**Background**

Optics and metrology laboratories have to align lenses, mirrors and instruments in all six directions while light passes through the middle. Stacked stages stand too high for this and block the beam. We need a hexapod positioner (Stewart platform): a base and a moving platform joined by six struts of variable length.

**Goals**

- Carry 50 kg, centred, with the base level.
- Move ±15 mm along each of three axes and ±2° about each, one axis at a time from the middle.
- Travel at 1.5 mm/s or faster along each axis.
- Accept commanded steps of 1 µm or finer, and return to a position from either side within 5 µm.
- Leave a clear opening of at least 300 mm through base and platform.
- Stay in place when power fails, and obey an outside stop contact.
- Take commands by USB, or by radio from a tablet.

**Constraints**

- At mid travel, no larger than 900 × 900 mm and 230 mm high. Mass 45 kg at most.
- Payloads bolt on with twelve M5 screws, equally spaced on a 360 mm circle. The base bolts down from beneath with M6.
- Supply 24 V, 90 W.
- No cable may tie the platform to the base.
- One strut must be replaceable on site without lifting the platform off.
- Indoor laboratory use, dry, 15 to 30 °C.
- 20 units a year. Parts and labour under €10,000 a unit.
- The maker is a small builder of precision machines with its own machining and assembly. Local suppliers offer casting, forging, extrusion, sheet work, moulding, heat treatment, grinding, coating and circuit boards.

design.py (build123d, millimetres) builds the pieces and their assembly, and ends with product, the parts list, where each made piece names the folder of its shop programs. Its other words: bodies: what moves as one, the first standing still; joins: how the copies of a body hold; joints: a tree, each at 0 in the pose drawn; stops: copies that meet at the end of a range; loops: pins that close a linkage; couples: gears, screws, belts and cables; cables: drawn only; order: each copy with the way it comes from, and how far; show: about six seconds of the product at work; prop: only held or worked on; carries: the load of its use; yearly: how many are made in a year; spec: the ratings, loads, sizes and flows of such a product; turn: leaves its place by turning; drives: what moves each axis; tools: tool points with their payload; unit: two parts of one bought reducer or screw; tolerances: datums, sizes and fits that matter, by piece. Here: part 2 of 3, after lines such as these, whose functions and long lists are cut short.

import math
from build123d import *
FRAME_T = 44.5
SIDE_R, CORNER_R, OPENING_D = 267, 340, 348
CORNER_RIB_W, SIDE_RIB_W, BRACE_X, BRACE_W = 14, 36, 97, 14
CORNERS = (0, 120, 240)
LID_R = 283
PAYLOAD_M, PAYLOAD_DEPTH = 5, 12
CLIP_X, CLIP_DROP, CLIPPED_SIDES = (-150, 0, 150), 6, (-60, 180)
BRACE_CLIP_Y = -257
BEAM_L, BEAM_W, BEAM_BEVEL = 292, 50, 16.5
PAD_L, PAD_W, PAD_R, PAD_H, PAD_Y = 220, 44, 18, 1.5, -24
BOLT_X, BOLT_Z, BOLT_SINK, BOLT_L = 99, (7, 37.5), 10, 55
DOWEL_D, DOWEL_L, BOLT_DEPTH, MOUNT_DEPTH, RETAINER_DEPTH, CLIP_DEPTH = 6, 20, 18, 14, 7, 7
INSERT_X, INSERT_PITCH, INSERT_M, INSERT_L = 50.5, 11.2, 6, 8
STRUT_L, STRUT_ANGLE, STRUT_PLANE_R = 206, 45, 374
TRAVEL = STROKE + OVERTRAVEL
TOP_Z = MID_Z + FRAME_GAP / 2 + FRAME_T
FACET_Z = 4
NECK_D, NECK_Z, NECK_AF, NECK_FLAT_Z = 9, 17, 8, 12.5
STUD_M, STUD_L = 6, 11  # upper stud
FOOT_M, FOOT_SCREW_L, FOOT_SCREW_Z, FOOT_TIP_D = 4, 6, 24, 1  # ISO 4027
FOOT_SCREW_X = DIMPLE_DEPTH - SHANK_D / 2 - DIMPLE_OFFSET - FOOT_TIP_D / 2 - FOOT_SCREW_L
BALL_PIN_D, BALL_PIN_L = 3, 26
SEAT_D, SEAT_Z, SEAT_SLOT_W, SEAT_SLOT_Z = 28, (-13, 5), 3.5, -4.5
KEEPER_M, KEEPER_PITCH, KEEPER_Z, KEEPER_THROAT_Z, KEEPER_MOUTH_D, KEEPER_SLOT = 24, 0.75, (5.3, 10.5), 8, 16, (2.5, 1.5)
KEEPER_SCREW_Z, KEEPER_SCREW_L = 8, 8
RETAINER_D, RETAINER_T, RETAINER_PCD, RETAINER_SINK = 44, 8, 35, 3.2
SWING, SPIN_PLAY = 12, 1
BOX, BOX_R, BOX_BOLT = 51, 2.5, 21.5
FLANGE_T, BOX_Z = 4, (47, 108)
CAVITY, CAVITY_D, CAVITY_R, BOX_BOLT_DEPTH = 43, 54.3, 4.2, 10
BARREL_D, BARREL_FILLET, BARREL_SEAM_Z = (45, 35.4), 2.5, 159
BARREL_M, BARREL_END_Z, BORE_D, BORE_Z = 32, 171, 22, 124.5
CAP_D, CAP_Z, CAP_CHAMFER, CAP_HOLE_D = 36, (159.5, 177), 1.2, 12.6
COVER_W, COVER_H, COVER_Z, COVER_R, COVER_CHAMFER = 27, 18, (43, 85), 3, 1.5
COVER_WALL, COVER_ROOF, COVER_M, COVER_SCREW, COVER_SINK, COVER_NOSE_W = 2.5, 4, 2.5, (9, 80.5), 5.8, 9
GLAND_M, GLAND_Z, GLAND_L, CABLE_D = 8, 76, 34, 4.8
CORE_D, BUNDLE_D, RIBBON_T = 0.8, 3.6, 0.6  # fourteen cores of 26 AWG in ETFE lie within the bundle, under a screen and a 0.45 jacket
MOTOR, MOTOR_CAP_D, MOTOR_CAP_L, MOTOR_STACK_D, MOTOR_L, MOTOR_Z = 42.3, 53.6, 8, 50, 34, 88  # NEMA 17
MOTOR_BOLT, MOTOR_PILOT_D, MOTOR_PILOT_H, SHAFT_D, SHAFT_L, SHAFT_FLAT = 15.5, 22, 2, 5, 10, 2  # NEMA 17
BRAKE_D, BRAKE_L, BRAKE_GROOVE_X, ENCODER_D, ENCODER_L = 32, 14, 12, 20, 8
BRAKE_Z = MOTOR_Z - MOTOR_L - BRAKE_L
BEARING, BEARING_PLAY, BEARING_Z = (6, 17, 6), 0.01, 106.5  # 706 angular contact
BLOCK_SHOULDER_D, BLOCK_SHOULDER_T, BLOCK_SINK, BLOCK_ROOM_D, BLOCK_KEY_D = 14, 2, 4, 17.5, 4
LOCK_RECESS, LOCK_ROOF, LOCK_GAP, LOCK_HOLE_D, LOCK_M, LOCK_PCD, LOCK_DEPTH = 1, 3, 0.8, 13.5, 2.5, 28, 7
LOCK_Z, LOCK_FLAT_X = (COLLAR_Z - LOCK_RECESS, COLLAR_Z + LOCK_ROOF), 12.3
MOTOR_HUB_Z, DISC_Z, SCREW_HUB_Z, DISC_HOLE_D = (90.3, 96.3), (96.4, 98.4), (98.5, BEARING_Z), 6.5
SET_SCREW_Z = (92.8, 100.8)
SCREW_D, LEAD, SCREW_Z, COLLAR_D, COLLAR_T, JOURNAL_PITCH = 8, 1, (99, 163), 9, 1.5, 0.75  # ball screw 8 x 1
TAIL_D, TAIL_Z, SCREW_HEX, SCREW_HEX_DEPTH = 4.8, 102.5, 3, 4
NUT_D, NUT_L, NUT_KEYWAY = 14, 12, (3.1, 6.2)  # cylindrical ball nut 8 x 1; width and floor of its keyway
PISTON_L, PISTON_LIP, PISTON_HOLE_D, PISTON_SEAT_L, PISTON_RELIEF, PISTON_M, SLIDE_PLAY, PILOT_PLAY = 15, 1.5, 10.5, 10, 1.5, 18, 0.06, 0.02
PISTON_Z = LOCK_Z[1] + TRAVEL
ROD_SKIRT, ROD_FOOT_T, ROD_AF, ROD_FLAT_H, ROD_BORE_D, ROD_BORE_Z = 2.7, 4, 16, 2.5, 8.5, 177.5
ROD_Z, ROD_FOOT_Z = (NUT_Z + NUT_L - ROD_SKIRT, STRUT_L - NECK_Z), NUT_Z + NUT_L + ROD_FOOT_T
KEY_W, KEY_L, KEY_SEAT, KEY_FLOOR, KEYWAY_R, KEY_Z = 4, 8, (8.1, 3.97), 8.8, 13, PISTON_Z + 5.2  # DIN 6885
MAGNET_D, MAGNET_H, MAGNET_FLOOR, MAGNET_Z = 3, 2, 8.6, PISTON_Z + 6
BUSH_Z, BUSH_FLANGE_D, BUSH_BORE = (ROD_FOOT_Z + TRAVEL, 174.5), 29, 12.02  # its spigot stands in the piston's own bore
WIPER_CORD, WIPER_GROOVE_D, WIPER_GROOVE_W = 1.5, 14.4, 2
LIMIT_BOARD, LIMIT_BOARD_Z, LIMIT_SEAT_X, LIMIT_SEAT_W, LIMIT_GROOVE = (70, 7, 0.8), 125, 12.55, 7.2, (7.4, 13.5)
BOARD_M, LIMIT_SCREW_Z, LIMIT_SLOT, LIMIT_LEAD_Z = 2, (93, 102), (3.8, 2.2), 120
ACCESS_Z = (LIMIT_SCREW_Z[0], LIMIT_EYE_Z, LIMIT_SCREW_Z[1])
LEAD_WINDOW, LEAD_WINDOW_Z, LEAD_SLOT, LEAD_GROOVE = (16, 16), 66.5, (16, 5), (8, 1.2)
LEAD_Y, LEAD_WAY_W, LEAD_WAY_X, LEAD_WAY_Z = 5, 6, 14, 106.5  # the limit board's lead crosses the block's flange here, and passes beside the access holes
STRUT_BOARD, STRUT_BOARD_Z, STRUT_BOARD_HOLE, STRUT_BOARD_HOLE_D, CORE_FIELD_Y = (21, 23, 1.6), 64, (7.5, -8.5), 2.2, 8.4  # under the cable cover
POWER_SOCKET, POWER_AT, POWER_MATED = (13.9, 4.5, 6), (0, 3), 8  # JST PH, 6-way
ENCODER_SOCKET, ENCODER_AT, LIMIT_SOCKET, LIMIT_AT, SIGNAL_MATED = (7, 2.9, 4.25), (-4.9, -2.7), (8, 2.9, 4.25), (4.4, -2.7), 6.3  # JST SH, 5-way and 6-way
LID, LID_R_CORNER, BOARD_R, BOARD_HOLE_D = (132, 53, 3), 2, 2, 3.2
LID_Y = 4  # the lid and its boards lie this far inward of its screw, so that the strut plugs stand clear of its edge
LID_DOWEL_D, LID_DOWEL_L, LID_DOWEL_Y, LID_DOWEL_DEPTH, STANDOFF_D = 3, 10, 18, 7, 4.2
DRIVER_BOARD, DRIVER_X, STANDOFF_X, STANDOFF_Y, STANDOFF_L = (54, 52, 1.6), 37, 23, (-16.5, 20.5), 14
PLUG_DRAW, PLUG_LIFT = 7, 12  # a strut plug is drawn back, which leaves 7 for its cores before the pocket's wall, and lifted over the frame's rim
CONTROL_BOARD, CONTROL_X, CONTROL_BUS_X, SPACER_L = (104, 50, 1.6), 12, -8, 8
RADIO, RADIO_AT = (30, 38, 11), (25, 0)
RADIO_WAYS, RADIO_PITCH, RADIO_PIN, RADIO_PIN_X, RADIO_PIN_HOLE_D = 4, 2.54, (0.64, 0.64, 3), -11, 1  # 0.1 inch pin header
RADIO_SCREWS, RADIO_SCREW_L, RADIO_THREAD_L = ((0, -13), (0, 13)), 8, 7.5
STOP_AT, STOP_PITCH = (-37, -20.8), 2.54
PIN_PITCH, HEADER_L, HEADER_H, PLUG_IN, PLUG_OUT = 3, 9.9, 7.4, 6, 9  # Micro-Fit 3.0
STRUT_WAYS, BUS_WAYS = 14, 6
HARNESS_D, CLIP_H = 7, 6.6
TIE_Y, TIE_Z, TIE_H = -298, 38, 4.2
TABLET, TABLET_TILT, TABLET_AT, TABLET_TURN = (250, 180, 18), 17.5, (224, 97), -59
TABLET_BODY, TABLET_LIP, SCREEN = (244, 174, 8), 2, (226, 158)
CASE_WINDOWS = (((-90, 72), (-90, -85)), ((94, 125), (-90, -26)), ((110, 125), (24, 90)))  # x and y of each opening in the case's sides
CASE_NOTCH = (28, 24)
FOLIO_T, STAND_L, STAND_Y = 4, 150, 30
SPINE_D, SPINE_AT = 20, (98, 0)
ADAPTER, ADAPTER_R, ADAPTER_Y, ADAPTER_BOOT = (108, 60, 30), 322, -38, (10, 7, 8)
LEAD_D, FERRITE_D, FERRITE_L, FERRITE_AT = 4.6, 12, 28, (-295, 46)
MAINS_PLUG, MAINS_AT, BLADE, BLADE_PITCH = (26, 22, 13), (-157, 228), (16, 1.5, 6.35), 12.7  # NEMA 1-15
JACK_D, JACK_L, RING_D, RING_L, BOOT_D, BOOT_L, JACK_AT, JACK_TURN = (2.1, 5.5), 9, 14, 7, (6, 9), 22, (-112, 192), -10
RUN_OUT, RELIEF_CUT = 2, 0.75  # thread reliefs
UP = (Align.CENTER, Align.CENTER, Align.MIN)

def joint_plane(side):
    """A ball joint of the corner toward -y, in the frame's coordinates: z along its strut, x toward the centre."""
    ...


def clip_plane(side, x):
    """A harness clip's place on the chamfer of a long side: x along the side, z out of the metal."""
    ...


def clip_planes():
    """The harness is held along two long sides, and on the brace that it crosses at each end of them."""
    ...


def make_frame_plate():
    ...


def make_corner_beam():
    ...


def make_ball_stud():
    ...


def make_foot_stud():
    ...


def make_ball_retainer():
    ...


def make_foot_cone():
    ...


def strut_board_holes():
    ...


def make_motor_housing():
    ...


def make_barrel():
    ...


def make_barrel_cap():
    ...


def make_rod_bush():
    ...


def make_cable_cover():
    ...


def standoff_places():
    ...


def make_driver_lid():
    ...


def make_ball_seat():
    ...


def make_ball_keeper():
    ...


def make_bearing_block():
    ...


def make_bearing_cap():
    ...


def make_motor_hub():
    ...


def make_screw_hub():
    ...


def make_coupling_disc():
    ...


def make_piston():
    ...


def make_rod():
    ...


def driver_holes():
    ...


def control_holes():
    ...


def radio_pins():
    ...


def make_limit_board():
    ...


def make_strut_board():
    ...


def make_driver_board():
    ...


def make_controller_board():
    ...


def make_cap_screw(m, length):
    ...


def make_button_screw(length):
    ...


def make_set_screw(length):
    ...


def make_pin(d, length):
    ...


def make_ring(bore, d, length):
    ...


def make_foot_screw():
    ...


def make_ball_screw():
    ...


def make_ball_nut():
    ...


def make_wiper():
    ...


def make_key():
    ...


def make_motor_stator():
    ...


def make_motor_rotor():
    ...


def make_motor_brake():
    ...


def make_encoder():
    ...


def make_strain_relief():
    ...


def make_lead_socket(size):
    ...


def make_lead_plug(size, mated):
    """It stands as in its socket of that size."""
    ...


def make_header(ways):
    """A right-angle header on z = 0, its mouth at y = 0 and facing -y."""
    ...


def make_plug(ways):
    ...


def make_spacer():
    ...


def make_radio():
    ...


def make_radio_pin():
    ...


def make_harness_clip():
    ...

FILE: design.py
def make_tie_mount():
    with BuildPart() as mount:
        Box(12, 12, 1.5, align=UP)
        with Locations((0, 0, TIE_H)):
            Cylinder(CABLE_D / 2 + 1.4, 4, rotation=(90, 0, 0))
            Cylinder(CABLE_D / 2 + 0.3, 12, rotation=(90, 0, 0), mode=Mode.SUBTRACT)
    return mount.part


def tablet_plane():
    """The tablet's underside: its lower long edge rests on z = 0."""
    return Plane(Location((0, 0, TABLET[1] / 2 * math.sin(math.radians(TABLET_TILT))), (TABLET_TILT, 0, 0)))


def make_tablet_case():
    length, width, thick = TABLET
    with BuildPart() as case:
        with BuildSketch(tablet_plane()):
            RectangleRounded(length, width, 8)
        extrude(amount=thick)
        with BuildSketch(tablet_plane().offset(thick)):
            RectangleRounded(*SCREEN, 2)
            with Locations((0, width / 2)):
                Rectangle(*CASE_NOTCH)
        extrude(amount=-TABLET_LIP, mode=Mode.SUBTRACT)
        with BuildSketch(tablet_plane().offset(thick - TABLET_LIP)):
            RectangleRounded(*TABLET_BODY[:2], 6)
            for xs, ys in CASE_WINDOWS:
                with Locations((sum(xs) / 2, sum(ys) / 2)):
                    Rectangle(xs[1] - xs[0] + 1, ys[1] - ys[0] + 1)
        extrude(amount=-TABLET_BODY[2], mode=Mode.SUBTRACT)
        with BuildSketch(Plane(tablet_plane().location * Plane.YZ.location)):  # the cover, folded under about its spine
            Polygon((10 - width / 2, 0), (SPINE_AT[0], SPINE_AT[1] - SPINE_D / 2 + 1), SPINE_AT, align=None)
            with Locations(SPINE_AT):
                Circle(SPINE_D / 2)
                Circle(SPINE_D / 2 - FOLIO_T, mode=Mode.SUBTRACT)
        extrude(amount=length / 2 - 1, both=True)
        with Locations((0, STAND_Y, 0)):  # its stand
            Box(STAND_L, FOLIO_T, tablet_plane().origin.Z + 14, align=UP)
            Box(STAND_L, STAND_Y + width / 2 - 6, FOLIO_T, align=(Align.CENTER, Align.MAX, Align.MIN))
    return case.part


def make_tablet():
    with BuildPart() as tablet:
        with BuildSketch(tablet_plane().offset(TABLET[2] - TABLET_LIP)):
            RectangleRounded(*TABLET_BODY[:2], 6)
        extrude(amount=-TABLET_BODY[2])
    return tablet.part


def make_adapter():
    with BuildPart() as adapter:
        with Locations((0, 0, PAD_H + 0.2)):
            Box(*ADAPTER, align=UP)
        fillet(adapter.edges(), 3)
        with Locations((0, 6, 0)), GridLocations(ADAPTER[0] - 20, 32, 2, 2):
            Cylinder(4, 3, align=UP)
        with Locations(Plane.YZ.offset(ADAPTER[0] / 2)), Locations((0, PAD_H + ADAPTER[2] / 2)):
            Cone(ADAPTER_BOOT[0] / 2, ADAPTER_BOOT[1] / 2, ADAPTER_BOOT[2], align=UP)
    return adapter.part


def make_ferrite():
    with BuildPart() as ferrite:
        Cylinder(FERRITE_D / 2, FERRITE_L, align=UP)
        fillet(ferrite.edges().filter_by(GeomType.CIRCLE), 1.5)
        Cylinder(LEAD_D / 2 + 0.1, FERRITE_L, align=UP, mode=Mode.SUBTRACT)
    return ferrite.part


def make_mains_plug():
    with BuildPart() as plug:
        Box(*MAINS_PLUG, align=(Align.MIN, Align.CENTER, Align.CENTER))
        fillet(plug.edges().filter_by(Axis.X), 3)
    return plug.part


def make_mains_blade():
    with BuildPart() as blade:
        Box(*BLADE, align=(Align.MIN, Align.CENTER, Align.CENTER))
    return blade.part


def make_plug_boot():
    with BuildPart() as boot:
        Cone(BOOT_D[0] / 2, BOOT_D[1] / 2, BOOT_L, align=UP)
    return boot.part


def make_supply_plug():
    """The 5.5 x 2.1 barrel that the controller's jack takes, and its grip ring."""
    with BuildPart() as plug:
        Cylinder(RING_D / 2, RING_L, align=UP)
        chamfer(plug.edges().filter_by(GeomType.CIRCLE), 0.8)
        with BuildSketch(Plane.XY.offset(RING_L)):
            Circle(JACK_D[1] / 2)
            Circle(JACK_D[0] / 2, mode=Mode.SUBTRACT)
        extrude(amount=JACK_L)
    return plug.part


# Places
BASE = Location((0, 0, PAD_H), (0, 0, 60))
TOP = Location((0, 0, TOP_Z), (0, 180, 0))
FLIP = Rot(180, 0, 0)
FRAME_CORNERS = [frame * Rot(0, 0, a) for frame in (BASE, TOP) for a in CORNERS]
BEAMS = [corner * Pos(0, -CORNER_R) for corner in FRAME_CORNERS]
STRUTS = [corner * joint_plane(side).location for corner in FRAME_CORNERS[:3] for side in (-1, 1)]
JOINTS = STRUTS + [strut * Pos(0, 0, STRUT_L) * Rot(180, 0, 0) for strut in STRUTS]
LIDS = [corner * Pos(0, -LID_R, FRAME_T) for corner in FRAME_CORNERS[:3]]
DRIVERS = [lid * Pos(side * DRIVER_X, LID_Y, LID[2] - STANDOFF_L - DRIVER_BOARD[2]) for lid in LIDS for side in (-1, 1)]
CONTROLLER = LIDS[0] * Pos(CONTROL_X, 0, LID[2] + SPACER_L)
RADIO_PLACE = CONTROLLER * Pos(*RADIO_AT, CONTROL_BOARD[2])
STRUT_HEADERS = [board * Pos(0, -DRIVER_BOARD[1] / 2, DRIVER_BOARD[2]) for board in DRIVERS]
BUS_HEADERS = [board * Location((0, DRIVER_BOARD[1] / 2, DRIVER_BOARD[2]), (0, 0, 180)) for board in DRIVERS]
BUS_HEADERS += [CONTROLLER * Location((CONTROL_BUS_X, CONTROL_BOARD[1] / 2, CONTROL_BOARD[2]), (0, 0, 180))]
CLIPS = [BASE * plane.location for plane in clip_planes()]
TIES = [corner * Location((side * (BRACE_X - BRACE_W / 2), TIE_Y, TIE_Z), (0, -90 * side, 0)) for corner in FRAME_CORNERS[:3] for side in (-1, 1)]
TABLET_PLACE = Location((*TABLET_AT, TOP_Z), (0, 0, TABLET_TURN))
ADAPTER_PLACE = Location((0, 0, TOP_Z), (0, 0, -120)) * Pos(-ADAPTER_Y, -ADAPTER_R)
FERRITE_PLACE = Location((*FERRITE_AT, TOP_Z + FERRITE_D / 2), (0, 90, 0))
JACK_PLACE = Location((*JACK_AT, TOP_Z + RING_D / 2), (0, 0, JACK_TURN)) * Rot(0, 90, 0)
MAINS_PLACE = Pos(*MAINS_AT, TOP_Z + MAINS_PLUG[2] / 2)
INWARD, OUTWARD = Plane.YZ.location, Plane.YZ.location * Rot(0, 180, 0)
SQUARE = [(i, j) for i in (-1, 1) for j in (-1, 1)]
STRUT_BOARDS = [strut * Pos(BOX / 2, 0, STRUT_BOARD_Z) * INWARD for strut in STRUTS]
POWER_PLACES, ENCODER_PLACES, LIMIT_PLACES = ([board * Pos(*at, STRUT_BOARD[2]) for board in STRUT_BOARDS] for at in (POWER_AT, ENCODER_AT, LIMIT_AT))
LIMIT_BACK_X = LIMIT_SEAT_X + LIMIT_BOARD[2]
BEAM_FACE = Plane.XZ.offset(BEAM_W).location


def place_of(place, *point):
    return [round(v, 3) for v in (place * Pos(*point)).position]


def way_of(place, *way):
    return [round(v, 5) for v in ((place * Pos(*way)).position - place.position).normalized()]


if __name__ == "__main__":
    plate, beam, lid = make_frame_plate(), make_corner_beam(), make_driver_lid()
    seat, stud, foot_stud, keeper, retainer = make_ball_seat(), make_ball_stud(), make_foot_stud(), make_ball_keeper(), make_ball_retainer()
    cone, housing, barrel, barrel_cap, cover = make_foot_cone(), make_motor_housing(), make_barrel(), make_barrel_cap(), make_cable_cover()
    block, bearing_cap, ball_screw, ball_nut, piston, rod = make_bearing_block(), make_bearing_cap(), make_ball_screw(), make_ball_nut(), make_piston(), make_rod()
    motor_hub, disc, screw_hub = make_motor_hub(), make_coupling_disc(), make_screw_hub()
    limit_board, strut_board, driver_board = make_limit_board(), make_strut_board(), make_driver_board()
    stator, rotor, brake, encoder = make_motor_stator(), make_motor_rotor(), make_motor_brake(), make_encoder()
    inner_ring, outer_ring = make_ring(BEARING[0], 10.5, BEARING[2]), make_ring(10.6, BEARING[1], BEARING[2])
    bush, wiper, key, magnet = make_rod_bush(), make_wiper(), make_key(), make_pin(MAGNET_D, MAGNET_H)
    insert, standoff, washer = make_ring(4, INSERT_M, INSERT_L), make_ring(3, STANDOFF_D, STANDOFF_L), make_ring(5.3, 10, 1)
    dowel, ball_pin, lid_dowel = make_pin(DOWEL_D, DOWEL_L), make_pin(BALL_PIN_D, BALL_PIN_L), make_pin(LID_DOWEL_D, LID_DOWEL_L)
    beam_bolt, retainer_screw, flange_screw = make_cap_screw(6, BOLT_L), make_cap_screw(3, 10), make_cap_screw(4, 12)
    motor_screw, cover_screw, lid_screw = make_cap_screw(3, 20), make_cap_screw(COVER_M, 16), make_cap_screw(PAYLOAD_M, 12)
    lock_screw, limit_screw, board_screw = make_cap_screw(LOCK_M, 10), make_cap_screw(BOARD_M, 4), make_cap_screw(BOARD_M, 5)
    set_screw, short_set_screw, keeper_screw, foot_screw = make_set_screw(5), make_set_screw(4), make_set_screw(KEEPER_SCREW_L), make_foot_screw()
    button_screw, spacer, gland, clip, tie_mount = make_button_screw(6), make_spacer(), make_strain_relief(), make_harness_clip(), make_tie_mount()
    power_socket, encoder_socket, limit_socket = (make_lead_socket(size) for size in (POWER_SOCKET, ENCODER_SOCKET, LIMIT_SOCKET))
    power_plug, encoder_plug, limit_plug = make_lead_plug(POWER_SOCKET, POWER_MATED), make_lead_plug(ENCODER_SOCKET, SIGNAL_MATED), make_lead_plug(LIMIT_SOCKET, SIGNAL_MATED)
    driver_header, driver_plug, bus_header, bus_plug = make_header(STRUT_WAYS), make_plug(STRUT_WAYS), make_header(BUS_WAYS), make_plug(BUS_WAYS)
    radio_pin, radio_screw = make_radio_pin(), make_button_screw(RADIO_SCREW_L)
    blade, roof = make_mains_blade(), BOX / 2 + COVER_H
    assembly = Compound(children=[
        *[frame * plate for frame in (BASE, TOP)],  # Frame plate
        *[p * beam for p in BEAMS],  # Corner beam
        *[p * BEAM_FACE * Pos(s * BOLT_X, z, -BOLT_SINK) * beam_bolt for p in BEAMS for s in (-1, 1) for z in BOLT_Z],  # Beam bolt
        *[p * Location((s * BOLT_X, DOWEL_L / 2, FRAME_T / 2), (90, 0, 0)) * dowel for p in BEAMS for s in (-1, 1)],  # Beam dowel
        *[p * BEAM_FACE * Pos(s * INSERT_X, FRAME_T / 2 + k * INSERT_PITCH, -INSERT_L) * insert for p in BEAMS for s in (-1, 1) for k in (-1, 0, 1)],  # Thread insert
        *[p * seat for p in JOINTS],  # Ball seat
        *[p * foot_stud for p in STRUTS],  # Foot stud
        *[p * stud for p in JOINTS[6:]],  # Ball stud
        *[p * Location((0, BALL_PIN_L / 2, 0), (90, 0, 0)) * ball_pin for p in STRUTS],  # Ball pin
        *[p * keeper for p in JOINTS],  # Ball keeper
        *[p * Pos(-KEEPER_M / 2 - KEEPER_SCREW_L, 0, KEEPER_SCREW_Z) * OUTWARD * keeper_screw for p in JOINTS],  # Keeper screw
        *[p * retainer for p in JOINTS],  # Ball retainer
        *[p * Rot(0, 0, a) * Pos(RETAINER_PCD / 2, 0, FACET_Z + RETAINER_T - RETAINER_SINK) * retainer_screw for p in JOINTS for a in range(45, 360, 90)],  # Retainer screw
        *[p * cone for p in STRUTS],  # Foot cone
        *[p * Pos(FOOT_SCREW_X, 0, FOOT_SCREW_Z) * OUTWARD * foot_screw for p in STRUTS],  # Foot screw
        *[p * housing for p in STRUTS],  # Motor housing
        *[p * Pos(i * BOX_BOLT, j * BOX_BOLT, BOX_Z[0] - FLANGE_T) * FLIP * flange_screw for p in STRUTS for i, j in SQUARE],  # Cone screw
        *[p * Pos(0, 0, MOTOR_Z) * stator for p in STRUTS],  # Motor stator
        *[p * Pos(0, 0, MOTOR_Z) * rotor for p in STRUTS],  # Motor rotor
        *[p * Pos(0, 0, BRAKE_Z) * brake for p in STRUTS],  # Motor brake
        *[p * Pos(0, 0, BRAKE_Z) * encoder for p in STRUTS],  # Encoder
        *[p * block for p in STRUTS],  # Bearing block
        *[p * Pos(i * MOTOR_BOLT, j * MOTOR_BOLT, BOX_Z[1] - BLOCK_SINK) * motor_screw for p in STRUTS for i, j in SQUARE],  # Motor screw
        *[p * Pos(0, 0, BEARING_Z + k * BEARING[2]) * inner_ring for p in STRUTS for k in (0, 1)],  # Bearing inner ring
        *[p * Pos(0, 0, BEARING_Z + k * BEARING[2]) * outer_ring for p in STRUTS for k in (0, 1)],  # Bearing outer ring
        *[p * bearing_cap for p in STRUTS],  # Bearing cap
        *[p * Rot(0, 0, a) * Pos(LOCK_PCD / 2, 0, LOCK_Z[1]) * lock_screw for p in STRUTS for a in range(45, 360, 90)],  # Bearing cap screw
        *[p * motor_hub for p in STRUTS],  # Motor hub
        *[p * disc for p in STRUTS],  # Coupling disc
        *[p * screw_hub for p in STRUTS],  # Screw hub
        *[p * Location((0, SHAFT_FLAT + 5, SET_SCREW_Z[0]), (-90, 0, 0)) * set_screw for p in STRUTS],  # Shaft set screw
        *[p * Location((-TAIL_D / 2 - 5, 0, SET_SCREW_Z[1]), (0, -90, 0)) * set_screw for p in STRUTS],  # Hub set screw
        *[p * ball_screw for p in STRUTS],  # Ball screw
        *[p * ball_nut for p in STRUTS],  # Ball nut
        *[p * piston for p in STRUTS],  # Piston
        *[p * Location((0, NUT_KEYWAY[1] + 4, KEY_Z), (-90, 0, 0)) * short_set_screw for p in STRUTS],  # Nut set screw
        *[p * Pos(-KEY_FLOOR, 0, KEY_Z) * OUTWARD * key for p in STRUTS],  # Nut key
        *[p * Pos(MAGNET_FLOOR, 0, MAGNET_Z) * INWARD * magnet for p in STRUTS],  # Limit magnet
        *[p * rod for p in STRUTS],  # Rod
        *[p * barrel for p in STRUTS],  # Barrel
        *[p * Pos(i * BOX_BOLT, j * BOX_BOLT, BOX_Z[1] + FLANGE_T) * flange_screw for p in STRUTS for i, j in SQUARE],  # Barrel screw
        *[p * Location((LIMIT_BACK_X, 0, LIMIT_BOARD_Z), (0, -90, 0)) * limit_board for p in STRUTS],  # Limit board
        *[p * Pos(LIMIT_BACK_X, 0, z) * INWARD * limit_screw for p in STRUTS for z in LIMIT_SCREW_Z],  # Limit board screw
        *[p * Pos(BOX / 2, 0, z) * INWARD * short_set_screw for p in STRUTS for z in ACCESS_Z],  # Access plug
        *[p * barrel_cap for p in STRUTS],  # Barrel cap
        *[p * bush for p in STRUTS],  # Rod bush
        *[p * Pos(0, 0, BUSH_Z[1] - WIPER_GROOVE_W / 2) * wiper for p in STRUTS],  # Rod wiper
        *[p * strut_board for p in STRUT_BOARDS],  # Strut board
        *[p * Pos(x, y, STRUT_BOARD[2]) * board_screw for p in STRUT_BOARDS for x, y in strut_board_holes()],  # Strut board screw
        *[p * power_socket for p in POWER_PLACES],  # Power socket
        *[p * power_plug for p in POWER_PLACES],  # Power plug
        *[p * encoder_socket for p in ENCODER_PLACES],  # Encoder socket
        *[p * encoder_plug for p in ENCODER_PLACES],  # Encoder plug
        *[p * limit_socket for p in LIMIT_PLACES],  # Limit socket
        *[p * limit_plug for p in LIMIT_PLACES],  # Limit plug
        *[p * cover for p in STRUTS],  # Cable cover
        *[p * Pos(roof - COVER_SINK, s * COVER_SCREW[0], COVER_SCREW[1]) * INWARD * cover_screw for p in STRUTS for s in (-1, 1)],  # Cover screw
        *[p * Pos(roof, 0, GLAND_Z) * INWARD * gland for p in STRUTS],  # Strain relief
        *[p * lid for p in LIDS],  # Driver lid
        *[p * Pos(0, LID_DOWEL_Y, -LID_DOWEL_DEPTH) * lid_dowel for p in LIDS],  # Lid dowel
        *[p * Pos(0, 0, LID[2]) * washer for p in LIDS],  # Lid washer
        *[p * Pos(0, 0, LID[2] + 1) * lid_screw for p in LIDS],  # Lid screw
        *[p * Pos(x, y, LID[2]) * FLIP * standoff for p in LIDS for x, y in standoff_places()],  # Standoff
        *[p * driver_board for p in DRIVERS],  # Driver board
        *[p * Pos(x, y) * FLIP * button_screw for p in DRIVERS for x, y in driver_holes()],  # Driver screw
        *[p * driver_header for p in STRUT_HEADERS],  # Driver header
        *[p * driver_plug for p in STRUT_HEADERS],  # Driver plug
        *[p * bus_header for p in BUS_HEADERS],  # Bus header
        *[p * bus_plug for p in BUS_HEADERS],  # Bus plug
        *[CONTROLLER * Pos(x, y, -SPACER_L) * spacer for x, y in control_holes()],  # Spacer
        CONTROLLER * make_controller_board(),  # Controller board-1
        *[CONTROLLER * Pos(x, y, CONTROL_BOARD[2]) * button_screw for x, y in control_holes()],  # Controller screw
        RADIO_PLACE * make_radio(),  # Radio module-1
        *[RADIO_PLACE * Pos(x, y) * radio_pin for x, y in radio_pins()],  # Radio pin
        *[RADIO_PLACE * Pos(x, y, -CONTROL_BOARD[2]) * FLIP * radio_screw for x, y in RADIO_SCREWS],  # Radio screw
        *[p * clip for p in CLIPS],  # Harness clip
        *[p * Pos(0, 0, 1.2) * button_screw for p in CLIPS],  # Clip screw
        *[p * tie_mount for p in TIES],  # Tie mount
        TABLET_PLACE * make_tablet_case(),  # Tablet case-1
        TABLET_PLACE * make_tablet(),  # Tablet-1
        ADAPTER_PLACE * make_adapter(),  # Mains adapter-1
        FERRITE_PLACE * make_ferrite(),  # Lead ferrite-1
        JACK_PLACE * make_plug_boot(),  # Plug boot-1
        JACK_PLACE * Pos(0, 0, BOOT_L) * make_supply_plug(),  # Supply plug-1
        MAINS_PLACE * make_mains_plug(),  # Mains plug-1
        *[MAINS_PLACE * Pos(MAINS_PLUG[0], s * BLADE_PITCH / 2) * blade for s in (-1, 1)],  # Mains blade
    ])


def copies(name, k, each=1):
    """The names of the copies that belong to the k-th strut, joint or corner, counted from 1."""
    return [f"{name}-{(k - 1) * each + i + 1}" for i in range(each)]


def put(names, place=None, way=(0, 0, 1), travel=30):
    step = {"put": [names] if isinstance(names, str) else names}
    return step if place is None else {**step, "from": way_of(place, *way), "travel": travel}


def group(name, steps, place, way=(0, 0, 1), travel=30):
    return [{"group": name, "steps": steps}, put("@" + name, place, way, travel)]


def thread(m, pitch, start, end, male=False):
    return {"male": male, "d": m, "pitch": pitch, "from": start, "to": end}


def axial(m, pitch, z0, z1, male=False):
    return thread(m, pitch, [0, 0, z0], [0, 0, z1], male)


SIX = range(1, 7)
BELOW = (0, 0, -1)
RADIO_PINS = copies("Radio pin", 1, RADIO_WAYS)
MAINS_PARTS = ["Mains plug-1", *copies("Mains blade", 1, 2)]


def beam_of(joint):
    """The corner beam, counted from 1, that holds this ball joint."""
    return min(SIX, key=lambda b: (BEAMS[b - 1].position - JOINTS[joint - 1].position).length)


def joint_steps(j):
    p = JOINTS[j - 1]
    ball = [put(f"Ball stud-{j - 6}", p)] if j > 6 else group(f"ball {j}", [put(f"Foot stud-{j}"), put(f"Ball pin-{j}", p, (0, 1, 0))], p)
    return [put(f"Ball seat-{j}", p), *ball, put(f"Ball retainer-{j}", p), put(copies("Retainer screw", j, 4), p), put(f"Ball keeper-{j}", p), put(f"Keeper screw-{j}", p, (-1, 0, 0), 12)]


def frame_steps(frame):
    steps = [put(f"Frame plate-{frame}")]
    for b in range(3 * frame - 2, 3 * frame + 1):
        p, out = BEAMS[b - 1], (0, -1, 0)
        fitted = [put(f"Corner beam-{b}"), put(copies("Thread insert", b, 6), p, out, 12), *[s for j in range(1, 13) if beam_of(j) == b for s in joint_steps(j)]]
        steps += [put(copies("Beam dowel", b, 2), p, out), *group(f"beam {b}", fitted, p, out), put(copies("Beam bolt", b, 4), p, out, 70)]
    return steps


def lid_steps(c):
    """Each driver's address switches are set once, before it is hung under the lid."""
    p, steps = LIDS[c - 1], [put(f"Driver lid-{c}"), put(copies("Standoff", c, 8), LIDS[c - 1], travel=20)]
    for k in (2 * c - 1, 2 * c):
        board = [put(f"Driver board-{k}"), put(f"Driver header-{k}", p), put(f"Bus header-{k}", p), put(f"Bus plug-{k}", p, (0, 1, 0), 8)]
        steps += [*group(f"driver {k}", board, p, BELOW), put(copies("Driver screw", k, 4), p, BELOW)]
    return [put(copies("Tie mount", c, 2), p), put(f"Lid dowel-{c}", p), *group(f"lid {c}", steps, p), put(f"Lid washer-{c}", p), put(f"Lid screw-{c}", p)]


def controller_steps():
    p = CONTROLLER
    board = [put("Controller board-1"), put("Bus header-7", p), put(["Radio module-1", *RADIO_PINS], p), put(copies("Radio screw", 1, 2), p, BELOW)]
    return [put(copies("Spacer", 1, 4), p), *group("controller", board, p), put(copies("Controller screw", 1, 4), p), put("Bus plug-7", p, (0, 1, 0), 8)]


def strut_steps(k):
    """A strut is built, wired and run on the bench. Its limit board is then set and locked through the access holes, and these are plugged.
    It is screwed onto its upper stud to 2.5 N m while the stud is held by its flats."""
    p, inward, outward = STRUTS[k - 1], (1, 0, 0), (-1, 0, 0)
    motor = [put([f"{name}-{k}" for name in ("Motor stator", "Motor rotor", "Motor brake", "Encoder")]), put(f"Motor hub-{k}", p), put(f"Shaft set screw-{k}", p, (0, 1, 0), 10)]
    ram = [put([f"Ball screw-{k}", f"Ball nut-{k}"]), put(f"Piston-{k}", p, BELOW, 55), put(f"Nut set screw-{k}", p, (0, 1, 0), 10), put(f"Rod-{k}", p),
           put(f"Nut key-{k}", p, outward, 10), put(f"Limit magnet-{k}", p, inward, 10)]
    drive = [put(f"Bearing block-{k}"), *[put([f"Bearing outer ring-{n}", f"Bearing inner ring-{n}"], p) for n in (2 * k - 1, 2 * k)], put(f"Bearing cap-{k}", p), put(copies("Bearing cap screw", k, 4), p),
             *group(f"ram {k}", ram, p), put(f"Screw hub-{k}", p, BELOW), put(f"Hub set screw-{k}", p, outward), put(f"Coupling disc-{k}", p, BELOW),
             *group(f"motor {k}", motor, p, BELOW), put(copies("Motor screw", k, 4), p), put(f"Limit board-{k}", p, inward, 15), put(copies("Limit board screw", k, 2), p, inward, 15)]
    leads = ("Power", "Encoder", "Limit")
    board = [put(f"Strut board-{k}"), *[put(f"{name} socket-{k}", p, inward, 10) for name in leads]]
    cover = [put(f"Cable cover-{k}"), put(f"Strain relief-{k}", p, inward, 10)]
    strut = [put(f"Motor housing-{k}"), *group(f"drive {k}", drive, p, travel=80), put(f"Barrel-{k}", p, travel=85), put(copies("Barrel screw", k, 4), p, travel=15),
             put(f"Rod bush-{k}", p), put(f"Rod wiper-{k}", p, travel=20), put(f"Barrel cap-{k}", p, travel=35), put(f"Foot cone-{k}", p, BELOW), put(copies("Cone screw", k, 4), p, BELOW),
             *group(f"board {k}", board, p, inward, 10), put(copies("Strut board screw", k, 2), p, inward, 10), put([f"{name} plug-{k}" for name in leads], p, inward, 10),
             *group(f"cover {k}", cover, p, inward, 15), put(copies("Cover screw", k, 2), p, inward, 25), put(copies("Access plug", k, 3), p, inward, 10)]
    return group(f"strut unit {k}", strut, p, BELOW, 15)


def base_steps():
    clips = [put(f"{name}-{n}", p, travel=15) for n, p in enumerate(CLIPS, 1) for name in ("Harness clip", "Clip screw")]
    return [*frame_steps(1), *[s for c in (1, 2, 3) for s in lid_steps(c)], *controller_steps(), *clips]


def closing_steps():
    """The struts are run in to their stops and tied up in line, and the base is set under them on three equal blocks. Then each strut in turn is plugged in,
    run out over the tapered shank of its foot stud, and locked from outside by one screw."""
    run_in = {c: [TRAVEL * v for v in way_of(STRUTS[k - 1], 0, 0, 1)] for k in SIX for c in strut_case(k) + screw_body(k)}
    backs = [way_of(p, 0, -1, 0) for p in STRUT_HEADERS]
    plugs = [{"put": [f"Driver plug-{k}"], "path": [[PLUG_DRAW * v for v in back], [0, 0, PLUG_LIFT], [30 * v for v in back]]} for k, back in enumerate(backs, 1)]
    return [{"group": "base frame", "steps": base_steps()}, {**put("@base frame", BASE, BELOW, 60), "aside": run_in}, *plugs,
            *[put(f"Foot screw-{k}", STRUTS[k - 1], (-1, 0, 0), 12) for k in SIX]]


def strut_case(k):
    single = ("Foot cone", "Motor housing", "Motor stator", "Motor brake", "Encoder", "Bearing block", "Bearing cap", "Barrel", "Limit board", "Barrel cap", "Rod bush", "Rod wiper",
              "Strut board", "Power socket", "Power plug", "Encoder socket", "Encoder plug", "Limit socket", "Limit plug", "Cable cover", "Strain relief")
    several = (("Cone screw", 4), ("Motor screw", 4), ("Barrel screw", 4), ("Bearing cap screw", 4), ("Bearing outer ring", 2), ("Limit board screw", 2), ("Access plug", 3),
               ("Strut board screw", 2), ("Cover screw", 2))
    return [f"{name}-{k}" for name in single] + [c for name, n in several for c in copies(name, k, n)]


def housing_body(k):
    return [f"{name}-{k}" for name in ("Foot stud", "Ball pin", "Foot screw")] + strut_case(k)

def rod_body(k):
    return [f"{name}-{k}" for name in ("Rod", "Piston", "Ball nut", "Nut set screw", "Nut key", "Limit magnet", "Ball stud")]


def screw_body(k):
    return [f"{name}-{k}" for name in ("Ball screw", "Screw hub", "Hub set screw", "Coupling disc", "Motor hub", "Shaft set screw", "Motor rotor")] + copies("Bearing inner ring", k, 2)


def platform_body():
    beams = [c for b in (4, 5, 6) for name, n in (("Corner beam", 1), ("Beam bolt", 4), ("Beam dowel", 2), ("Thread insert", 6)) for c in copies(name, b, n)]
    sockets = [c for j in range(7, 13) for name, n in (("Ball seat", 1), ("Ball keeper", 1), ("Keeper screw", 1), ("Ball retainer", 1), ("Retainer screw", 4)) for c in copies(name, j, n)]
    return ["Frame plate-2", *beams, *sockets, "Tablet case-1", "Tablet-1", "Mains adapter-1", "Lead ferrite-1", "Plug boot-1", "Supply plug-1", *MAINS_PARTS]


def pose(shift=(0, 0, 0), turn=(0, 0, 0), seconds=1):
    """The six strokes that put the platform there, turned about the middle of its face."""
    move = Pos(0, 0, TOP_Z) * Location(shift, turn) * Pos(0, 0, -TOP_Z)
    return {"move": {f"strut {k}": round(((move * JOINTS[k + 5]).position - STRUTS[k - 1].position).length - STRUT_L, 2) for k in SIX}, "seconds": seconds}


def made(name, material, finish, **more):
    return {name: {"folder": name.lower().replace(" ", "_"), "material": material, "finish": finish, **more}}


ALUMINIUM, STAINLESS, BRONZE, BLUE = "aluminium 6061-T6", "stainless steel 303", "phosphor bronze", "#1b2682 anodised aluminium"
STEPPER = "NEMA 17 stepper motor 42 x 34, 0.33 N m, 1 A, 4.2 V, flatted shaft 5 x 10, with spring-applied brake of 0.14 N m and 1000-line encoder"
BALL_SCREW = "ball screw 8 x 1 with machined ends, and cylindrical nut 14 x 12 preloaded by oversize balls; 700 N dynamic, 1200 N static"
DC_PLUG, AC_PLUG = "DC barrel plug 5.5 x 2.1, 5 A", "moulded mains plug NEMA 1-15"
BLUETOOTH = "cased Bluetooth serial module, 5 V 0.3 W, with a 4-way 2.54 pin header and two M3 brass inserts in its base"
THRUST = "angular contact ball bearing 706, 6 x 17 x 6, matched back to back"


def run(body, place, *points, side=1):
    """A cable's points on one body, each (x, y, z) and its heading, in the coordinates of place; side -1 mirrors them in x."""
    return [[body, place_of(place, side * x, y, z), way_of(place, side * u, v, w)] for (x, y, z), (u, v, w) in points]


def backward(points):
    return [[body, at, [-v for v in way]] for body, at, way in reversed(points)]


def cable(d, points, finish="black rubber"):
    return {"d": d, "finish": finish, "through": points}


PLUG_Z = FRAME_T + LID[2] - STANDOFF_L + HEADER_H / 2
STRUT_PLUG_Y, BUS_PLUG_Y = (s * (DRIVER_BOARD[1] / 2 + PLUG_OUT) + LID_Y - LID_R for s in (-1, 1))
ALONG_X, ALONG_Y, ALONG_Z = (1, 0, 0), (0, 1, 0), (0, 0, 1)


def driver_cores(corner, side, split):
    """The strut cable's cores, from the end of its jacket into the driver's plug."""
    colours, cores = ("red plastic", "white plastic", "orange plastic"), []
    for n in range(STRUT_WAYS):
        column, row = divmod(n, 2)
        x, z, bend = DRIVER_X + PIN_PITCH * (3 - column), PLUG_Z + PIN_PITCH * (0.5 - row), 3 + CORE_D * column
        start = Vector(split) + Vector(0, (3 - column) * CORE_D / 2, (0.5 - row) * CORE_D)
        points = (start, (-1, 0, 0)), ((x + bend, STRUT_PLUG_Y - bend, z), (-1, 0, 0)), ((x, STRUT_PLUG_Y, z), ALONG_Y)
        cores.append(cable(CORE_D, run("base", corner, *points, side=side), colours[n % 3]))
    return cores


def into_plug(y, z, at, mated):
    """A flat lead's way from the housing's slot, up under the cover's roof and down into its plug."""
    top, end = BOX / 2 + STRUT_BOARD[2] + mated, STRUT_BOARD_Z + at[1]
    return ((BOX / 2 + 2, y, z), ALONG_X), ((top + 2.5, y, z + 6), ALONG_Z), ((top + 2.5, y, end - 2.5), ALONG_Z), ((top, y, end), (-1, 0, 0))


def inner_leads(k):
    """The leads of motor, brake, encoder and limit board."""
    low, high, groove, y = BOX_Z[0] + 1.8, BOX_Z[0] + 3.5, CAVITY / 2 + LEAD_GROOVE[1] / 2, ENCODER_AT[0]
    back, beside = LIMIT_BACK_X + RIBBON_T / 2, BRAKE_GROOVE_X + 1.5
    leads = [
        (CORE_D, "red plastic", [((BRAKE_D / 2 + 3, -1, BRAKE_Z + BRAKE_L), BELOW), ((BOX / 2 - 1, -1, low), ALONG_X), *into_plug(-1, low, POWER_AT, POWER_MATED)]),
        (CORE_D, "orange plastic", [((BRAKE_D / 2 - 0.3, 3, low), ALONG_X), *into_plug(3, low, POWER_AT, POWER_MATED)]),
        (RIBBON_T, "grey plastic", [((ENCODER_D / 2 - 1.3, y, BRAKE_Z - 1), ALONG_X), ((beside - 3, y, BRAKE_Z - 1), ALONG_X), ((beside, y, BRAKE_Z + 2), ALONG_Z), ((beside, y, high - 4), ALONG_Z),
                                    ((beside + 4, y, high), ALONG_X), *into_plug(y, high, ENCODER_AT, SIGNAL_MATED)]),
        (RIBBON_T, "grey plastic", [((back, 0, LIMIT_LEAD_Z), BELOW), ((LEAD_WAY_X + 1.5, LEAD_Y, LEAD_WAY_Z + 3), BELOW), ((LEAD_WAY_X + 4.5, LEAD_Y, LEAD_WAY_Z), ALONG_X),
                                    ((groove, LEAD_Y, LEAD_WAY_Z - 3.5), BELOW), ((groove, LEAD_Y, high + 1), BELOW), ((groove + 2, LEAD_Y, high - 1), ALONG_X),
                                    *into_plug(LIMIT_AT[0], high - 1, LIMIT_AT, SIGNAL_MATED)]),
    ]
    return [cable(d, run(f"housing {k}", STRUTS[k - 1], *points), colour) for d, colour, points in leads]


def strut_cables(k):
    body, strut, corner, side = f"housing {k}", STRUTS[k - 1], FRAME_CORNERS[(k - 1) // 2], (-1) ** k
    roof, tie_x, split = BOX / 2 + COVER_H - COVER_ROOF, BRACE_X - BRACE_W / 2 - TIE_H, (68, -320, TIE_Z)
    bundle = run(body, strut, ((BOX / 2 + STRUT_BOARD[2], 0, STRUT_BOARD_Z + CORE_FIELD_Y), (0.9, 0, 0.45)), ((roof, 0, GLAND_Z), ALONG_X))
    leaves = run(body, strut, ((roof, 0, GLAND_Z), ALONG_X), ((BOX / 2 + COVER_H + GLAND_L, 0, GLAND_Z), ALONG_X))
    lands = run("base", corner, ((87, -268, 49), (-0.25, -0.75, -0.6)), ((tie_x, TIE_Y + 2, TIE_Z), (0, -1, 0)), ((tie_x, TIE_Y - 4, TIE_Z), (0, -1, 0)), (split, (-1, 0, 0)), side=side)
    return [cable(CABLE_D, leaves + lands), cable(BUNDLE_D, bundle, "white plastic"), *driver_cores(corner, side, split), *inner_leads(k)]


def corner_link(corner):
    half = [((DRIVER_X, BUS_PLUG_Y, PLUG_Z), ALONG_Y), ((16, -225, FRAME_T + 5), (-1, 0, 0.15))]
    return cable(4.5, run("base", corner, *half) + backward(run("base", corner, *half, side=-1)))


def harness(side, start, end):
    """From a bus plug of one corner, along a long side, to a bus plug of the next."""
    curl = [((DRIVER_X, BUS_PLUG_Y, PLUG_Z), ALONG_Y), ((66, -217, FRAME_T + 3), (1, 0, 0.15)), *[((BRACE_X, BRACE_CLIP_Y + dy, FRAME_T + CLIP_H), (0, -1, 0)) for dy in (7, -7)],
            ((123, -293, FRAME_T + 4.5), ALONG_X)]
    held = [point for x in CLIP_X[::-1] for dx in (7, -7) for point in run("base", BASE * clip_plane(side, x).location, ((dx, 0, CLIP_H), (-1, 0, 0)))]
    return cable(HARNESS_D, run("base", start, *curl, side=-1) + held + backward(run("base", end, *curl)), "black fabric")


def feed(d, x, colour):
    rear = CONTROL_BOARD[1] / 2 + PLUG_OUT - LID_R
    high = FRAME_T + LID[2] + SPACER_L + CONTROL_BOARD[2] + HEADER_H / 2
    return cable(d, run("base", FRAME_CORNERS[0], ((CONTROL_X + CONTROL_BUS_X + x, rear, high), ALONG_Y), ((DRIVER_X - 12, rear + 22 - x, high - 4), (0.9, 0, -0.45)),
                        ((DRIVER_X - x, BUS_PLUG_Y, PLUG_Z + 1.5), (0, -1, 0))), colour)


def stop_link():
    # The wire that closes the stop loop until an outside button takes its place
    terminal = CONTROLLER * Pos(STOP_AT[0] + STOP_PITCH / 2, STOP_AT[1], CONTROL_BOARD[2] + 3)
    half = [((STOP_PITCH / 2, -1.5, 0), (0, -1, 0)), ((STOP_PITCH / 2, -4, 0), (0, -1, 0)), ((4, -12, 0), (0, -1, 0))]
    return cable(1.4, run("base", terminal, *half, ((0, -16, 0), (-1, 0, 0))) + backward(run("base", terminal, *half, side=-1)), "red plastic")


def coil(place, radii, turns, rise, wander, waist=1):
    """A lead wound into a loose hank; a waist under 1 pinches its middle."""
    def spot(turn):
        cos, sin, shrink = math.cos(math.tau * turn), math.sin(math.tau * turn), 1 - wander * (1 + math.sin(5.2 * turn)) / 2
        return Vector(radii[0] * shrink * cos, radii[1] * shrink * sin * (waist + 2.6 * (1 - waist) * cos ** 2), rise * turn)

    return run("platform", place, *[(spot(q / 8), spot(q / 8 + 0.01) - spot(q / 8 - 0.01)) for q in range(round(8 * turns) + 1)])


def platform_leads():
    middle, deck = PAD_H + ADAPTER[2] / 2, Pos(0, 0, TOP_Z)
    low_hank, high_hank = deck * Location((-180, 136, 3), (0, 0, 208)), deck * Location((-178, 190, 34), (0, 0, 18))
    output = run("platform", ADAPTER_PLACE, ((ADAPTER[0] / 2 + ADAPTER_BOOT[2], 0, middle), ALONG_X)) + run("platform", FERRITE_PLACE, ((0, 0, -8), ALONG_Z), ((0, 0, FERRITE_L + 8), ALONG_Z))
    output += coil(low_hank, (76, -26), 3.25, 5, 0.25, 0.3) + run("platform", JACK_PLACE, ((0, 0, 0), ALONG_Z))
    mains = run("platform", ADAPTER_PLACE, ((-ADAPTER[0] / 2, 0, middle), (-1, 0, 0))) + run("platform", deck, ((-225, 232, 10), (1, -0.3, 0)))
    mains += backward(coil(high_hank, (64, 30), 2.25, -9, 0.25, 0.3)[2:]) + run("platform", MAINS_PLACE, ((0, 0, 0), ALONG_X))
    ties = [cable(3, coil(hank * Location((0, 0, z), (0, 90, 0)), (13, 12), 2, 3, 0), "white plastic") for hank, z in ((low_hank, 11), (high_hank, -10))]
    spare = coil(deck * Pos(-12, -268, 2.5), (73, -70), 4, 3, 0.22) + run("platform", deck, ((5, -322, 17), (-1, 0, 0)), ((-62, -290, 18), (-0.8, 0.6, 0)), ((-101, -266, 16), (-0.9, 0.4, 0)))
    return [cable(LEAD_D, output), cable(6, mains), *ties, cable(4, spare)]


# Electrics
# Motor rail, 24 V, 2.9 A: six warm motors with their bridges, shunts and cables 46 W, shaft work with the rated load 6 W, six brakes 18 W.
#   It runs through the stop terminal and then the soft-start switch Q1, so that the contact of an outside stop button itself cuts all six drives and lets the brakes close.
#   A wire link closes that terminal on the bench. Feed wires, corner links and the two harness runs (0.34 mm2, plugs for 5 A) take the rail to the six driver boards.
# Logic rail, 24 V, 0.3 A, taken ahead of the stop terminal; it runs in the same cables, with the RS-485 pair. Each board makes its own 5 V and 3.3 V from it.
#   The RS-485 pair passes a TVS array at the bus header of each board, and the USB pair one at the controller's socket.
# Radio: 5 V, 60 mA from the controller's own converter, and the processor's serial pair, by its four pins.
# Strut cable k: fourteen cores of 0.14 mm2, the eight for signals in a foil of their own, from the plug of driver board k to strut board k under the cable cover.
# Motor k: 0.8 A a phase (1.1 A peak) from the TMC2226 of driver board k, by four of those cores, the power plug (2 A) and the red lead.
# Brake k: 24 V, 3 W from the motor rail by Q1 of that board, two cores, the power plug and the orange lead. It closes whenever the strut stands or the rail falls.
# Encoder k and limit board k: 5 V, by the eight signal cores, their own plugs and the two grey leads, to the timer and inputs of that board's processor.
cables = [
    *[c for k in SIX for c in strut_cables(k)],
    *[corner_link(corner) for corner in FRAME_CORNERS[:3]],
    harness(CLIPPED_SIDES[0], FRAME_CORNERS[0], FRAME_CORNERS[2]), harness(CLIPPED_SIDES[1], FRAME_CORNERS[2], FRAME_CORNERS[1]),
    feed(2, -3, "red plastic"), feed(2, 0, "white plastic"), feed(2.5, 3, "black rubber"), stop_link(),
    *platform_leads(),
]

product = {
    "name": "Hexapod positioner with a clear centre",
    "yearly": 20,
    "pieces": {
        **made("Frame plate", ALUMINIUM, BLUE),
        **made("Corner beam", ALUMINIUM, BLUE),
        **made("Ball seat", BRONZE, "bronze"),
        **made("Ball stud", "stainless steel 420", "polished steel", threads=[axial(STUD_M, 1, NECK_Z + RUN_OUT, NECK_Z + STUD_L, True)]),
        **made("Foot stud", "stainless steel 420", "polished steel"),
        **made("Ball keeper", BRONZE, "bronze", threads=[axial(KEEPER_M, KEEPER_PITCH, *KEEPER_Z, True)]),
        **made("Ball retainer", ALUMINIUM, BLUE, threads=[axial(KEEPER_M, KEEPER_PITCH, SEAT_Z[1] + 0.1, FACET_Z + RETAINER_T)]),
        **made("Foot cone", ALUMINIUM, BLUE),
        **made("Motor housing", ALUMINIUM, BLUE),
        **made("Bearing block", ALUMINIUM, "aluminium"),
        **made("Bearing cap", STAINLESS, "stainless steel"),
        **made("Motor hub", STAINLESS, "stainless steel"),
        **made("Coupling disc", "acetal (POM)", "black plastic"),
        **made("Screw hub", STAINLESS, "stainless steel", threads=[axial(BEARING[0], JOURNAL_PITCH, *SCREW_HUB_Z)]),
        **made("Piston", BRONZE, "bronze", threads=[axial(PISTON_M, 1, PISTON_Z + PISTON_SEAT_L + PISTON_RELIEF, PISTON_Z + PISTON_L)]),
        **made("Rod", STAINLESS, "polished steel", threads=[axial(PISTON_M, 1, ROD_Z[0], ROD_FOOT_Z - ROD_FLAT_H, True), axial(STUD_M, 1, ROD_BORE_Z, ROD_Z[1])]),
        **made("Rod bush", BRONZE, "bronze"),
        **made("Barrel", ALUMINIUM, BLUE, threads=[axial(BARREL_M, 1, BARREL_SEAM_Z + RUN_OUT, BARREL_END_Z, True)]),
        **made("Barrel cap", ALUMINIUM, BLUE, threads=[axial(BARREL_M, 1, CAP_Z[0], BUSH_Z[1] - RUN_OUT)]),
        **made("Cable cover", ALUMINIUM, BLUE),
        **made("Driver lid", ALUMINIUM, "#2a86dc anodised aluminium"),
        **made("Limit board", "FR4", "green plastic"),
        **made("Strut board", "FR4", "green plastic"),
        **made("Driver board", "FR4", "green plastic"),
        **made("Controller board", "FR4", "#1c3c9c plastic"),
        "Motor stator": {"bought": STEPPER, "finish": "blackened steel", "material": "steel", "grams": 165,
                         "threads": [thread(3, 0.5, [i * MOTOR_BOLT, j * MOTOR_BOLT, 0], [i * MOTOR_BOLT, j * MOTOR_BOLT, -5]) for i, j in SQUARE]},
        "Motor rotor": {"bought": STEPPER, "finish": "steel", "material": "steel", "grams": 55},
        "Motor brake": {"bought": STEPPER, "finish": "zinc steel", "material": "steel", "grams": 65},
        "Encoder": {"bought": STEPPER, "finish": "black plastic", "material": "PBT-GF30", "grams": 5},
        "Ball screw": {"bought": BALL_SCREW, "finish": "polished steel", "material": "bearing steel 100Cr6", "grams": 19, "threads": [axial(BEARING[0], JOURNAL_PITCH, TAIL_Z, BEARING_Z - 0.5, True)]},
        "Ball nut": {"bought": BALL_SCREW, "finish": "steel", "material": "bearing steel 100Cr6", "grams": 9},
        "Bearing inner ring": {"bought": THRUST, "finish": "steel", "material": "bearing steel 100Cr6", "grams": 2},
        "Bearing outer ring": {"bought": THRUST, "finish": "steel", "material": "bearing steel 100Cr6", "grams": 4},
        "Rod wiper": {"bought": "ORING 12x1.5", "material": "rubber NBR"},
        "Nut key": {"bought": "parallel key DIN 6885 A 4 x 4 x 8", "finish": "steel", "material": "stainless steel 316", "grams": 0.9},
        "Limit magnet": {"bought": "MAGNET 3x2"},
        "Keeper screw": {"bought": f"set screw M3 x {KEEPER_SCREW_L} with nylon tip", "finish": "blackened steel", "material": "steel", "grams": 0.3, "threads": [axial(3, 0.5, 0, -KEEPER_SCREW_L, True)]},
        "Foot screw": {"bought": f"cone-point set screw ISO 4027 M{FOOT_M} x {FOOT_SCREW_L}", "finish": "blackened steel", "material": "steel", "grams": 0.4,
                       "threads": [axial(FOOT_M, 0.7, 0, (FOOT_M - FOOT_TIP_D) / 2 - FOOT_SCREW_L, True)]},
        "Thread insert": {"bought": "threaded insert M4 in M6 x 8", "finish": "stainless steel", "material": STAINLESS, "grams": 0.9,
                          "threads": [axial(INSERT_M, 1, INSERT_L, 0, True), axial(4, 0.7, INSERT_L, 0)]},
        "Beam bolt": {"bought": f"ISO4762 M6x{BOLT_L}", "finish": "blackened steel"},
        "Beam dowel": {"bought": f"ISO2338 {DOWEL_D}x{DOWEL_L}"},
        "Ball pin": {"bought": f"spring pin ISO 8752 {BALL_PIN_D} x {BALL_PIN_L}", "finish": "stainless steel", "material": "stainless spring steel 301", "grams": 1},
        "Lid dowel": {"bought": f"spring pin ISO 8752 {LID_DOWEL_D} x {LID_DOWEL_L}", "finish": "stainless steel", "material": "stainless spring steel 301", "grams": 0.4},
        "Retainer screw": {"bought": "ISO4762 M3x10", "finish": "stainless steel"},
        "Cone screw": {"bought": "ISO4762 M4x12", "finish": "stainless steel"},
        "Barrel screw": {"bought": "ISO4762 M4x12", "finish": "stainless steel"},
        "Motor screw": {"bought": "ISO4762 M3x20", "finish": "stainless steel"},
        "Cover screw": {"bought": "ISO4762 M2.5x16", "finish": "blackened steel"},
        "Lid screw": {"bought": "ISO4762 M5x12", "finish": "stainless steel"},
        "Lid washer": {"bought": "ISO7089 M5", "finish": "stainless steel"},
        "Driver screw": {"bought": "ISO7380 M3x6", "finish": "stainless steel"},
        "Controller screw": {"bought": "ISO7380 M3x6", "finish": "stainless steel"},
        "Clip screw": {"bought": "ISO7380 M3x6", "finish": "stainless steel"},
        "Shaft set screw": {"bought": "ISO4026 M3x5"},
        "Hub set screw": {"bought": "ISO4026 M3x5"},
        "Nut set screw": {"bought": "ISO4026 M3x4"},
        "Bearing cap screw": {"bought": "ISO4762 M2.5x10", "finish": "stainless steel"},
        "Limit board screw": {"bought": "ISO4762 M2x4", "finish": "stainless steel"},
        "Access plug": {"bought": "ISO4026 M3x4"},
        "Strut board screw": {"bought": "ISO4762 M2x5", "finish": "stainless steel"},
        "Standoff": {"bought": f"STANDOFF M3x{STANDOFF_L}"},
        "Spacer": {"bought": "hexagon spacer M3 x 8, male and female", "finish": "nickel", "material": "brass C360", "grams": 1.6,
                   "threads": [axial(3, 0.5, 0, -6, True), axial(3, 0.5, SPACER_L, SPACER_L - 6)]},
        "Strain relief": {"bought": "cable gland M8 x 1 with ribbed bend guard", "finish": "black plastic", "material": "PA6", "grams": 2, "threads": [axial(GLAND_M, 1, 0, -COVER_ROOF, True)]},
        "Power socket": {"bought": "JST PH top-entry header, 6-way, 2 A", "finish": "white plastic", "material": "PA6", "grams": 0.4},
        "Power plug": {"bought": "JST PH keyed plug, 6-way, 2 A", "finish": "white plastic", "material": "PA6", "grams": 0.3},
        "Encoder socket": {"bought": "JST SH top-entry header, 5-way, 1 A", "finish": "white plastic", "material": "PA6", "grams": 0.1},
        "Encoder plug": {"bought": "JST SH keyed plug, 5-way, 1 A", "finish": "white plastic", "material": "PA6", "grams": 0.1},
        "Limit socket": {"bought": "JST SH top-entry header, 6-way, 1 A", "finish": "white plastic", "material": "PA6", "grams": 0.1},
        "Limit plug": {"bought": "JST SH keyed plug, 6-way, 1 A", "finish": "white plastic", "material": "PA6", "grams": 0.1},
        "Driver header": {"bought": "Micro-Fit 3.0 right-angle header, 14-way, 5 A", "finish": "black plastic", "material": "PA6", "grams": 2.5},
        "Driver plug": {"bought": "Micro-Fit 3.0 keyed plug, 14-way, 5 A", "finish": "white plastic", "material": "PA6", "grams": 2},
        "Bus header": {"bought": "Micro-Fit 3.0 right-angle header, 6-way, 5 A", "finish": "black plastic", "material": "PA6", "grams": 1.4},
        "Bus plug": {"bought": "Micro-Fit 3.0 keyed plug, 6-way, 5 A", "finish": "white plastic", "material": "PA6", "grams": 1},
        "Radio module": {"bought": BLUETOOTH, "finish": "black plastic", "material": "ABS", "grams": 12, "threads": [thread(3, 0.5, [x, y, 0], [x, y, RADIO_THREAD_L]) for x, y in RADIO_SCREWS]},
        "Radio pin": {"bought": BLUETOOTH, "finish": "tin", "material": "brass C260", "grams": 0.01},
        "Radio screw": {"bought": f"ISO7380 M3x{RADIO_SCREW_L}", "finish": "stainless steel"},
        "Harness clip": {"bought": "screw-down cable saddle with two ties", "finish": "light grey plastic", "material": "PA6", "grams": 0.5},
        "Tie mount": {"bought": "self-adhesive cable tie mount 12 x 12 with tie", "finish": "white plastic", "material": "PA6", "grams": 0.4},
        "Tablet case": {"bought": "tablet computer in a folio case", "finish": "black plastic", "material": "ABS", "grams": 280, "prop": True},
        "Tablet": {"bought": "tablet computer in a folio case", "finish": "#77777c plastic", "material": "glass", "grams": 620, "prop": True},
        "Mains adapter": {"bought": "desktop mains adapter 24 V 90 W, class II", "finish": "black plastic", "material": "PC V0", "grams": 330},
        "Lead ferrite": {"bought": "moulded ferrite sleeve 12 x 28", "finish": "black plastic", "material": "PVC", "grams": 9},
        "Plug boot": {"bought": DC_PLUG, "finish": "black plastic", "material": "PVC", "grams": 2},
        "Supply plug": {"bought": DC_PLUG, "finish": "nickel", "material": "brass C360", "grams": 7},
        "Mains plug": {"bought": AC_PLUG, "finish": "black plastic", "material": "PVC", "grams": 10},
        "Mains blade": {"bought": AC_PLUG, "finish": "nickel", "material": "brass C260", "grams": 1.3},
    },
    "bodies": {
        "base": ["Frame plate-1"],
        **{f"housing {k}": housing_body(k) for k in SIX},
        **{f"rod {k}": rod_body(k) for k in SIX},
        **{f"screw {k}": screw_body(k) for k in SIX},
        "platform": platform_body(),
    },
    # The fastening threads of struts and ball joints, the access plugs and the beams' inserts get medium threadlocker; ball screw, coupling, piston, key, bush and balls get grease, the ball screw anew through the hollow rod. Neither is listed
    "joins": [
        *[[f"Ball seat-{j}", f"Corner beam-{beam_of(j)}", "glue"] for j in range(1, 13)],
        *[[f"Beam dowel-{n}", f"Frame plate-{1 + (n > 6)}", "press"] for n in range(1, 13)],
        *[[f"{a}-{k}", f"{b}-{k}", how] for k in SIX for a, b, how in (
            ("Ball pin", "Foot stud", "press"), ("Nut key", "Piston", "press"), ("Limit magnet", "Piston", "glue"),
            ("Power socket", "Strut board", "solder"), ("Encoder socket", "Strut board", "solder"), ("Limit socket", "Strut board", "solder"),
            ("Power plug", "Power socket", "press"), ("Encoder plug", "Encoder socket", "press"), ("Limit plug", "Limit socket", "press"),
            ("Driver header", "Driver board", "solder"), ("Bus header", "Driver board", "solder"), ("Driver plug", "Driver header", "press"))],
        *[[f"Bus plug-{n}", f"Bus header-{n}", "press"] for n in range(1, 8)],
        *[[c, f"Driver lid-{n}", "press"] for n in (1, 2, 3) for c in copies("Standoff", n, 8)],
        *[[f"Lid dowel-{n}", "Frame plate-1", "press"] for n in (1, 2, 3)],
        *[[f"Tie mount-{n}", "Frame plate-1", "glue"] for n in SIX],
        ["Bus header-7", "Controller board-1", "solder"], *[[pin, "Controller board-1", "solder"] for pin in RADIO_PINS],
        ["Tablet case-1", "Frame plate-2", "rests"], ["Mains adapter-1", "Frame plate-2", "rests"],
    ],
    "joints": [
        *[joint for k, p in enumerate(STRUTS, 1) for joint in (
            {"name": f"foot {k}", "type": "ball", "on": "base", "moves": f"housing {k}", "at": place_of(p, 0, 0, 0), "axis": way_of(p, 0, 0, 1), "range": {"tilt": [-SWING, SWING], "lean": [-SWING, SWING], "turn": [-SPIN_PLAY, SPIN_PLAY]}},
            {"name": f"strut {k}", "type": "slide", "on": f"housing {k}", "moves": f"rod {k}", "at": place_of(p, 0, 0, BUSH_Z[0]), "axis": way_of(p, 0, 0, 1), "range": [-TRAVEL, TRAVEL]},
            {"name": f"motor {k}", "type": "hinge", "on": f"housing {k}", "moves": f"screw {k}", "at": place_of(p, 0, 0, BEARING_Z + BEARING[2]), "axis": way_of(p, 0, 0, 1)})],
        {"name": "head 1", "type": "ball", "on": "rod 1", "moves": "platform", "at": place_of(JOINTS[6], 0, 0, 0), "axis": way_of(STRUTS[0], 0, 0, 1), "range": [-SWING, SWING]},
    ],
    "loops": [{"between": [f"rod {k}", "platform"], "type": "ball", "at": place_of(JOINTS[k + 5], 0, 0, 0), "axis": way_of(STRUTS[k - 1], 0, 0, 1)} for k in SIX[1:]],
    "couples": [{"follows": f"motor {k}", "drive": f"strut {k}", "ratio": -360 / LEAD, "between": [f"Ball screw-{k}", f"Ball nut-{k}"], "unit": True} for k in SIX],
    "stops": [{"joint": f"strut {k}", "at": end * TRAVEL, "between": [f"{a}-{k}", f"{b}-{k}"]} for k in SIX for end, a, b in ((-1, "Piston", "Bearing cap"), (1, "Rod", "Rod bush"))],
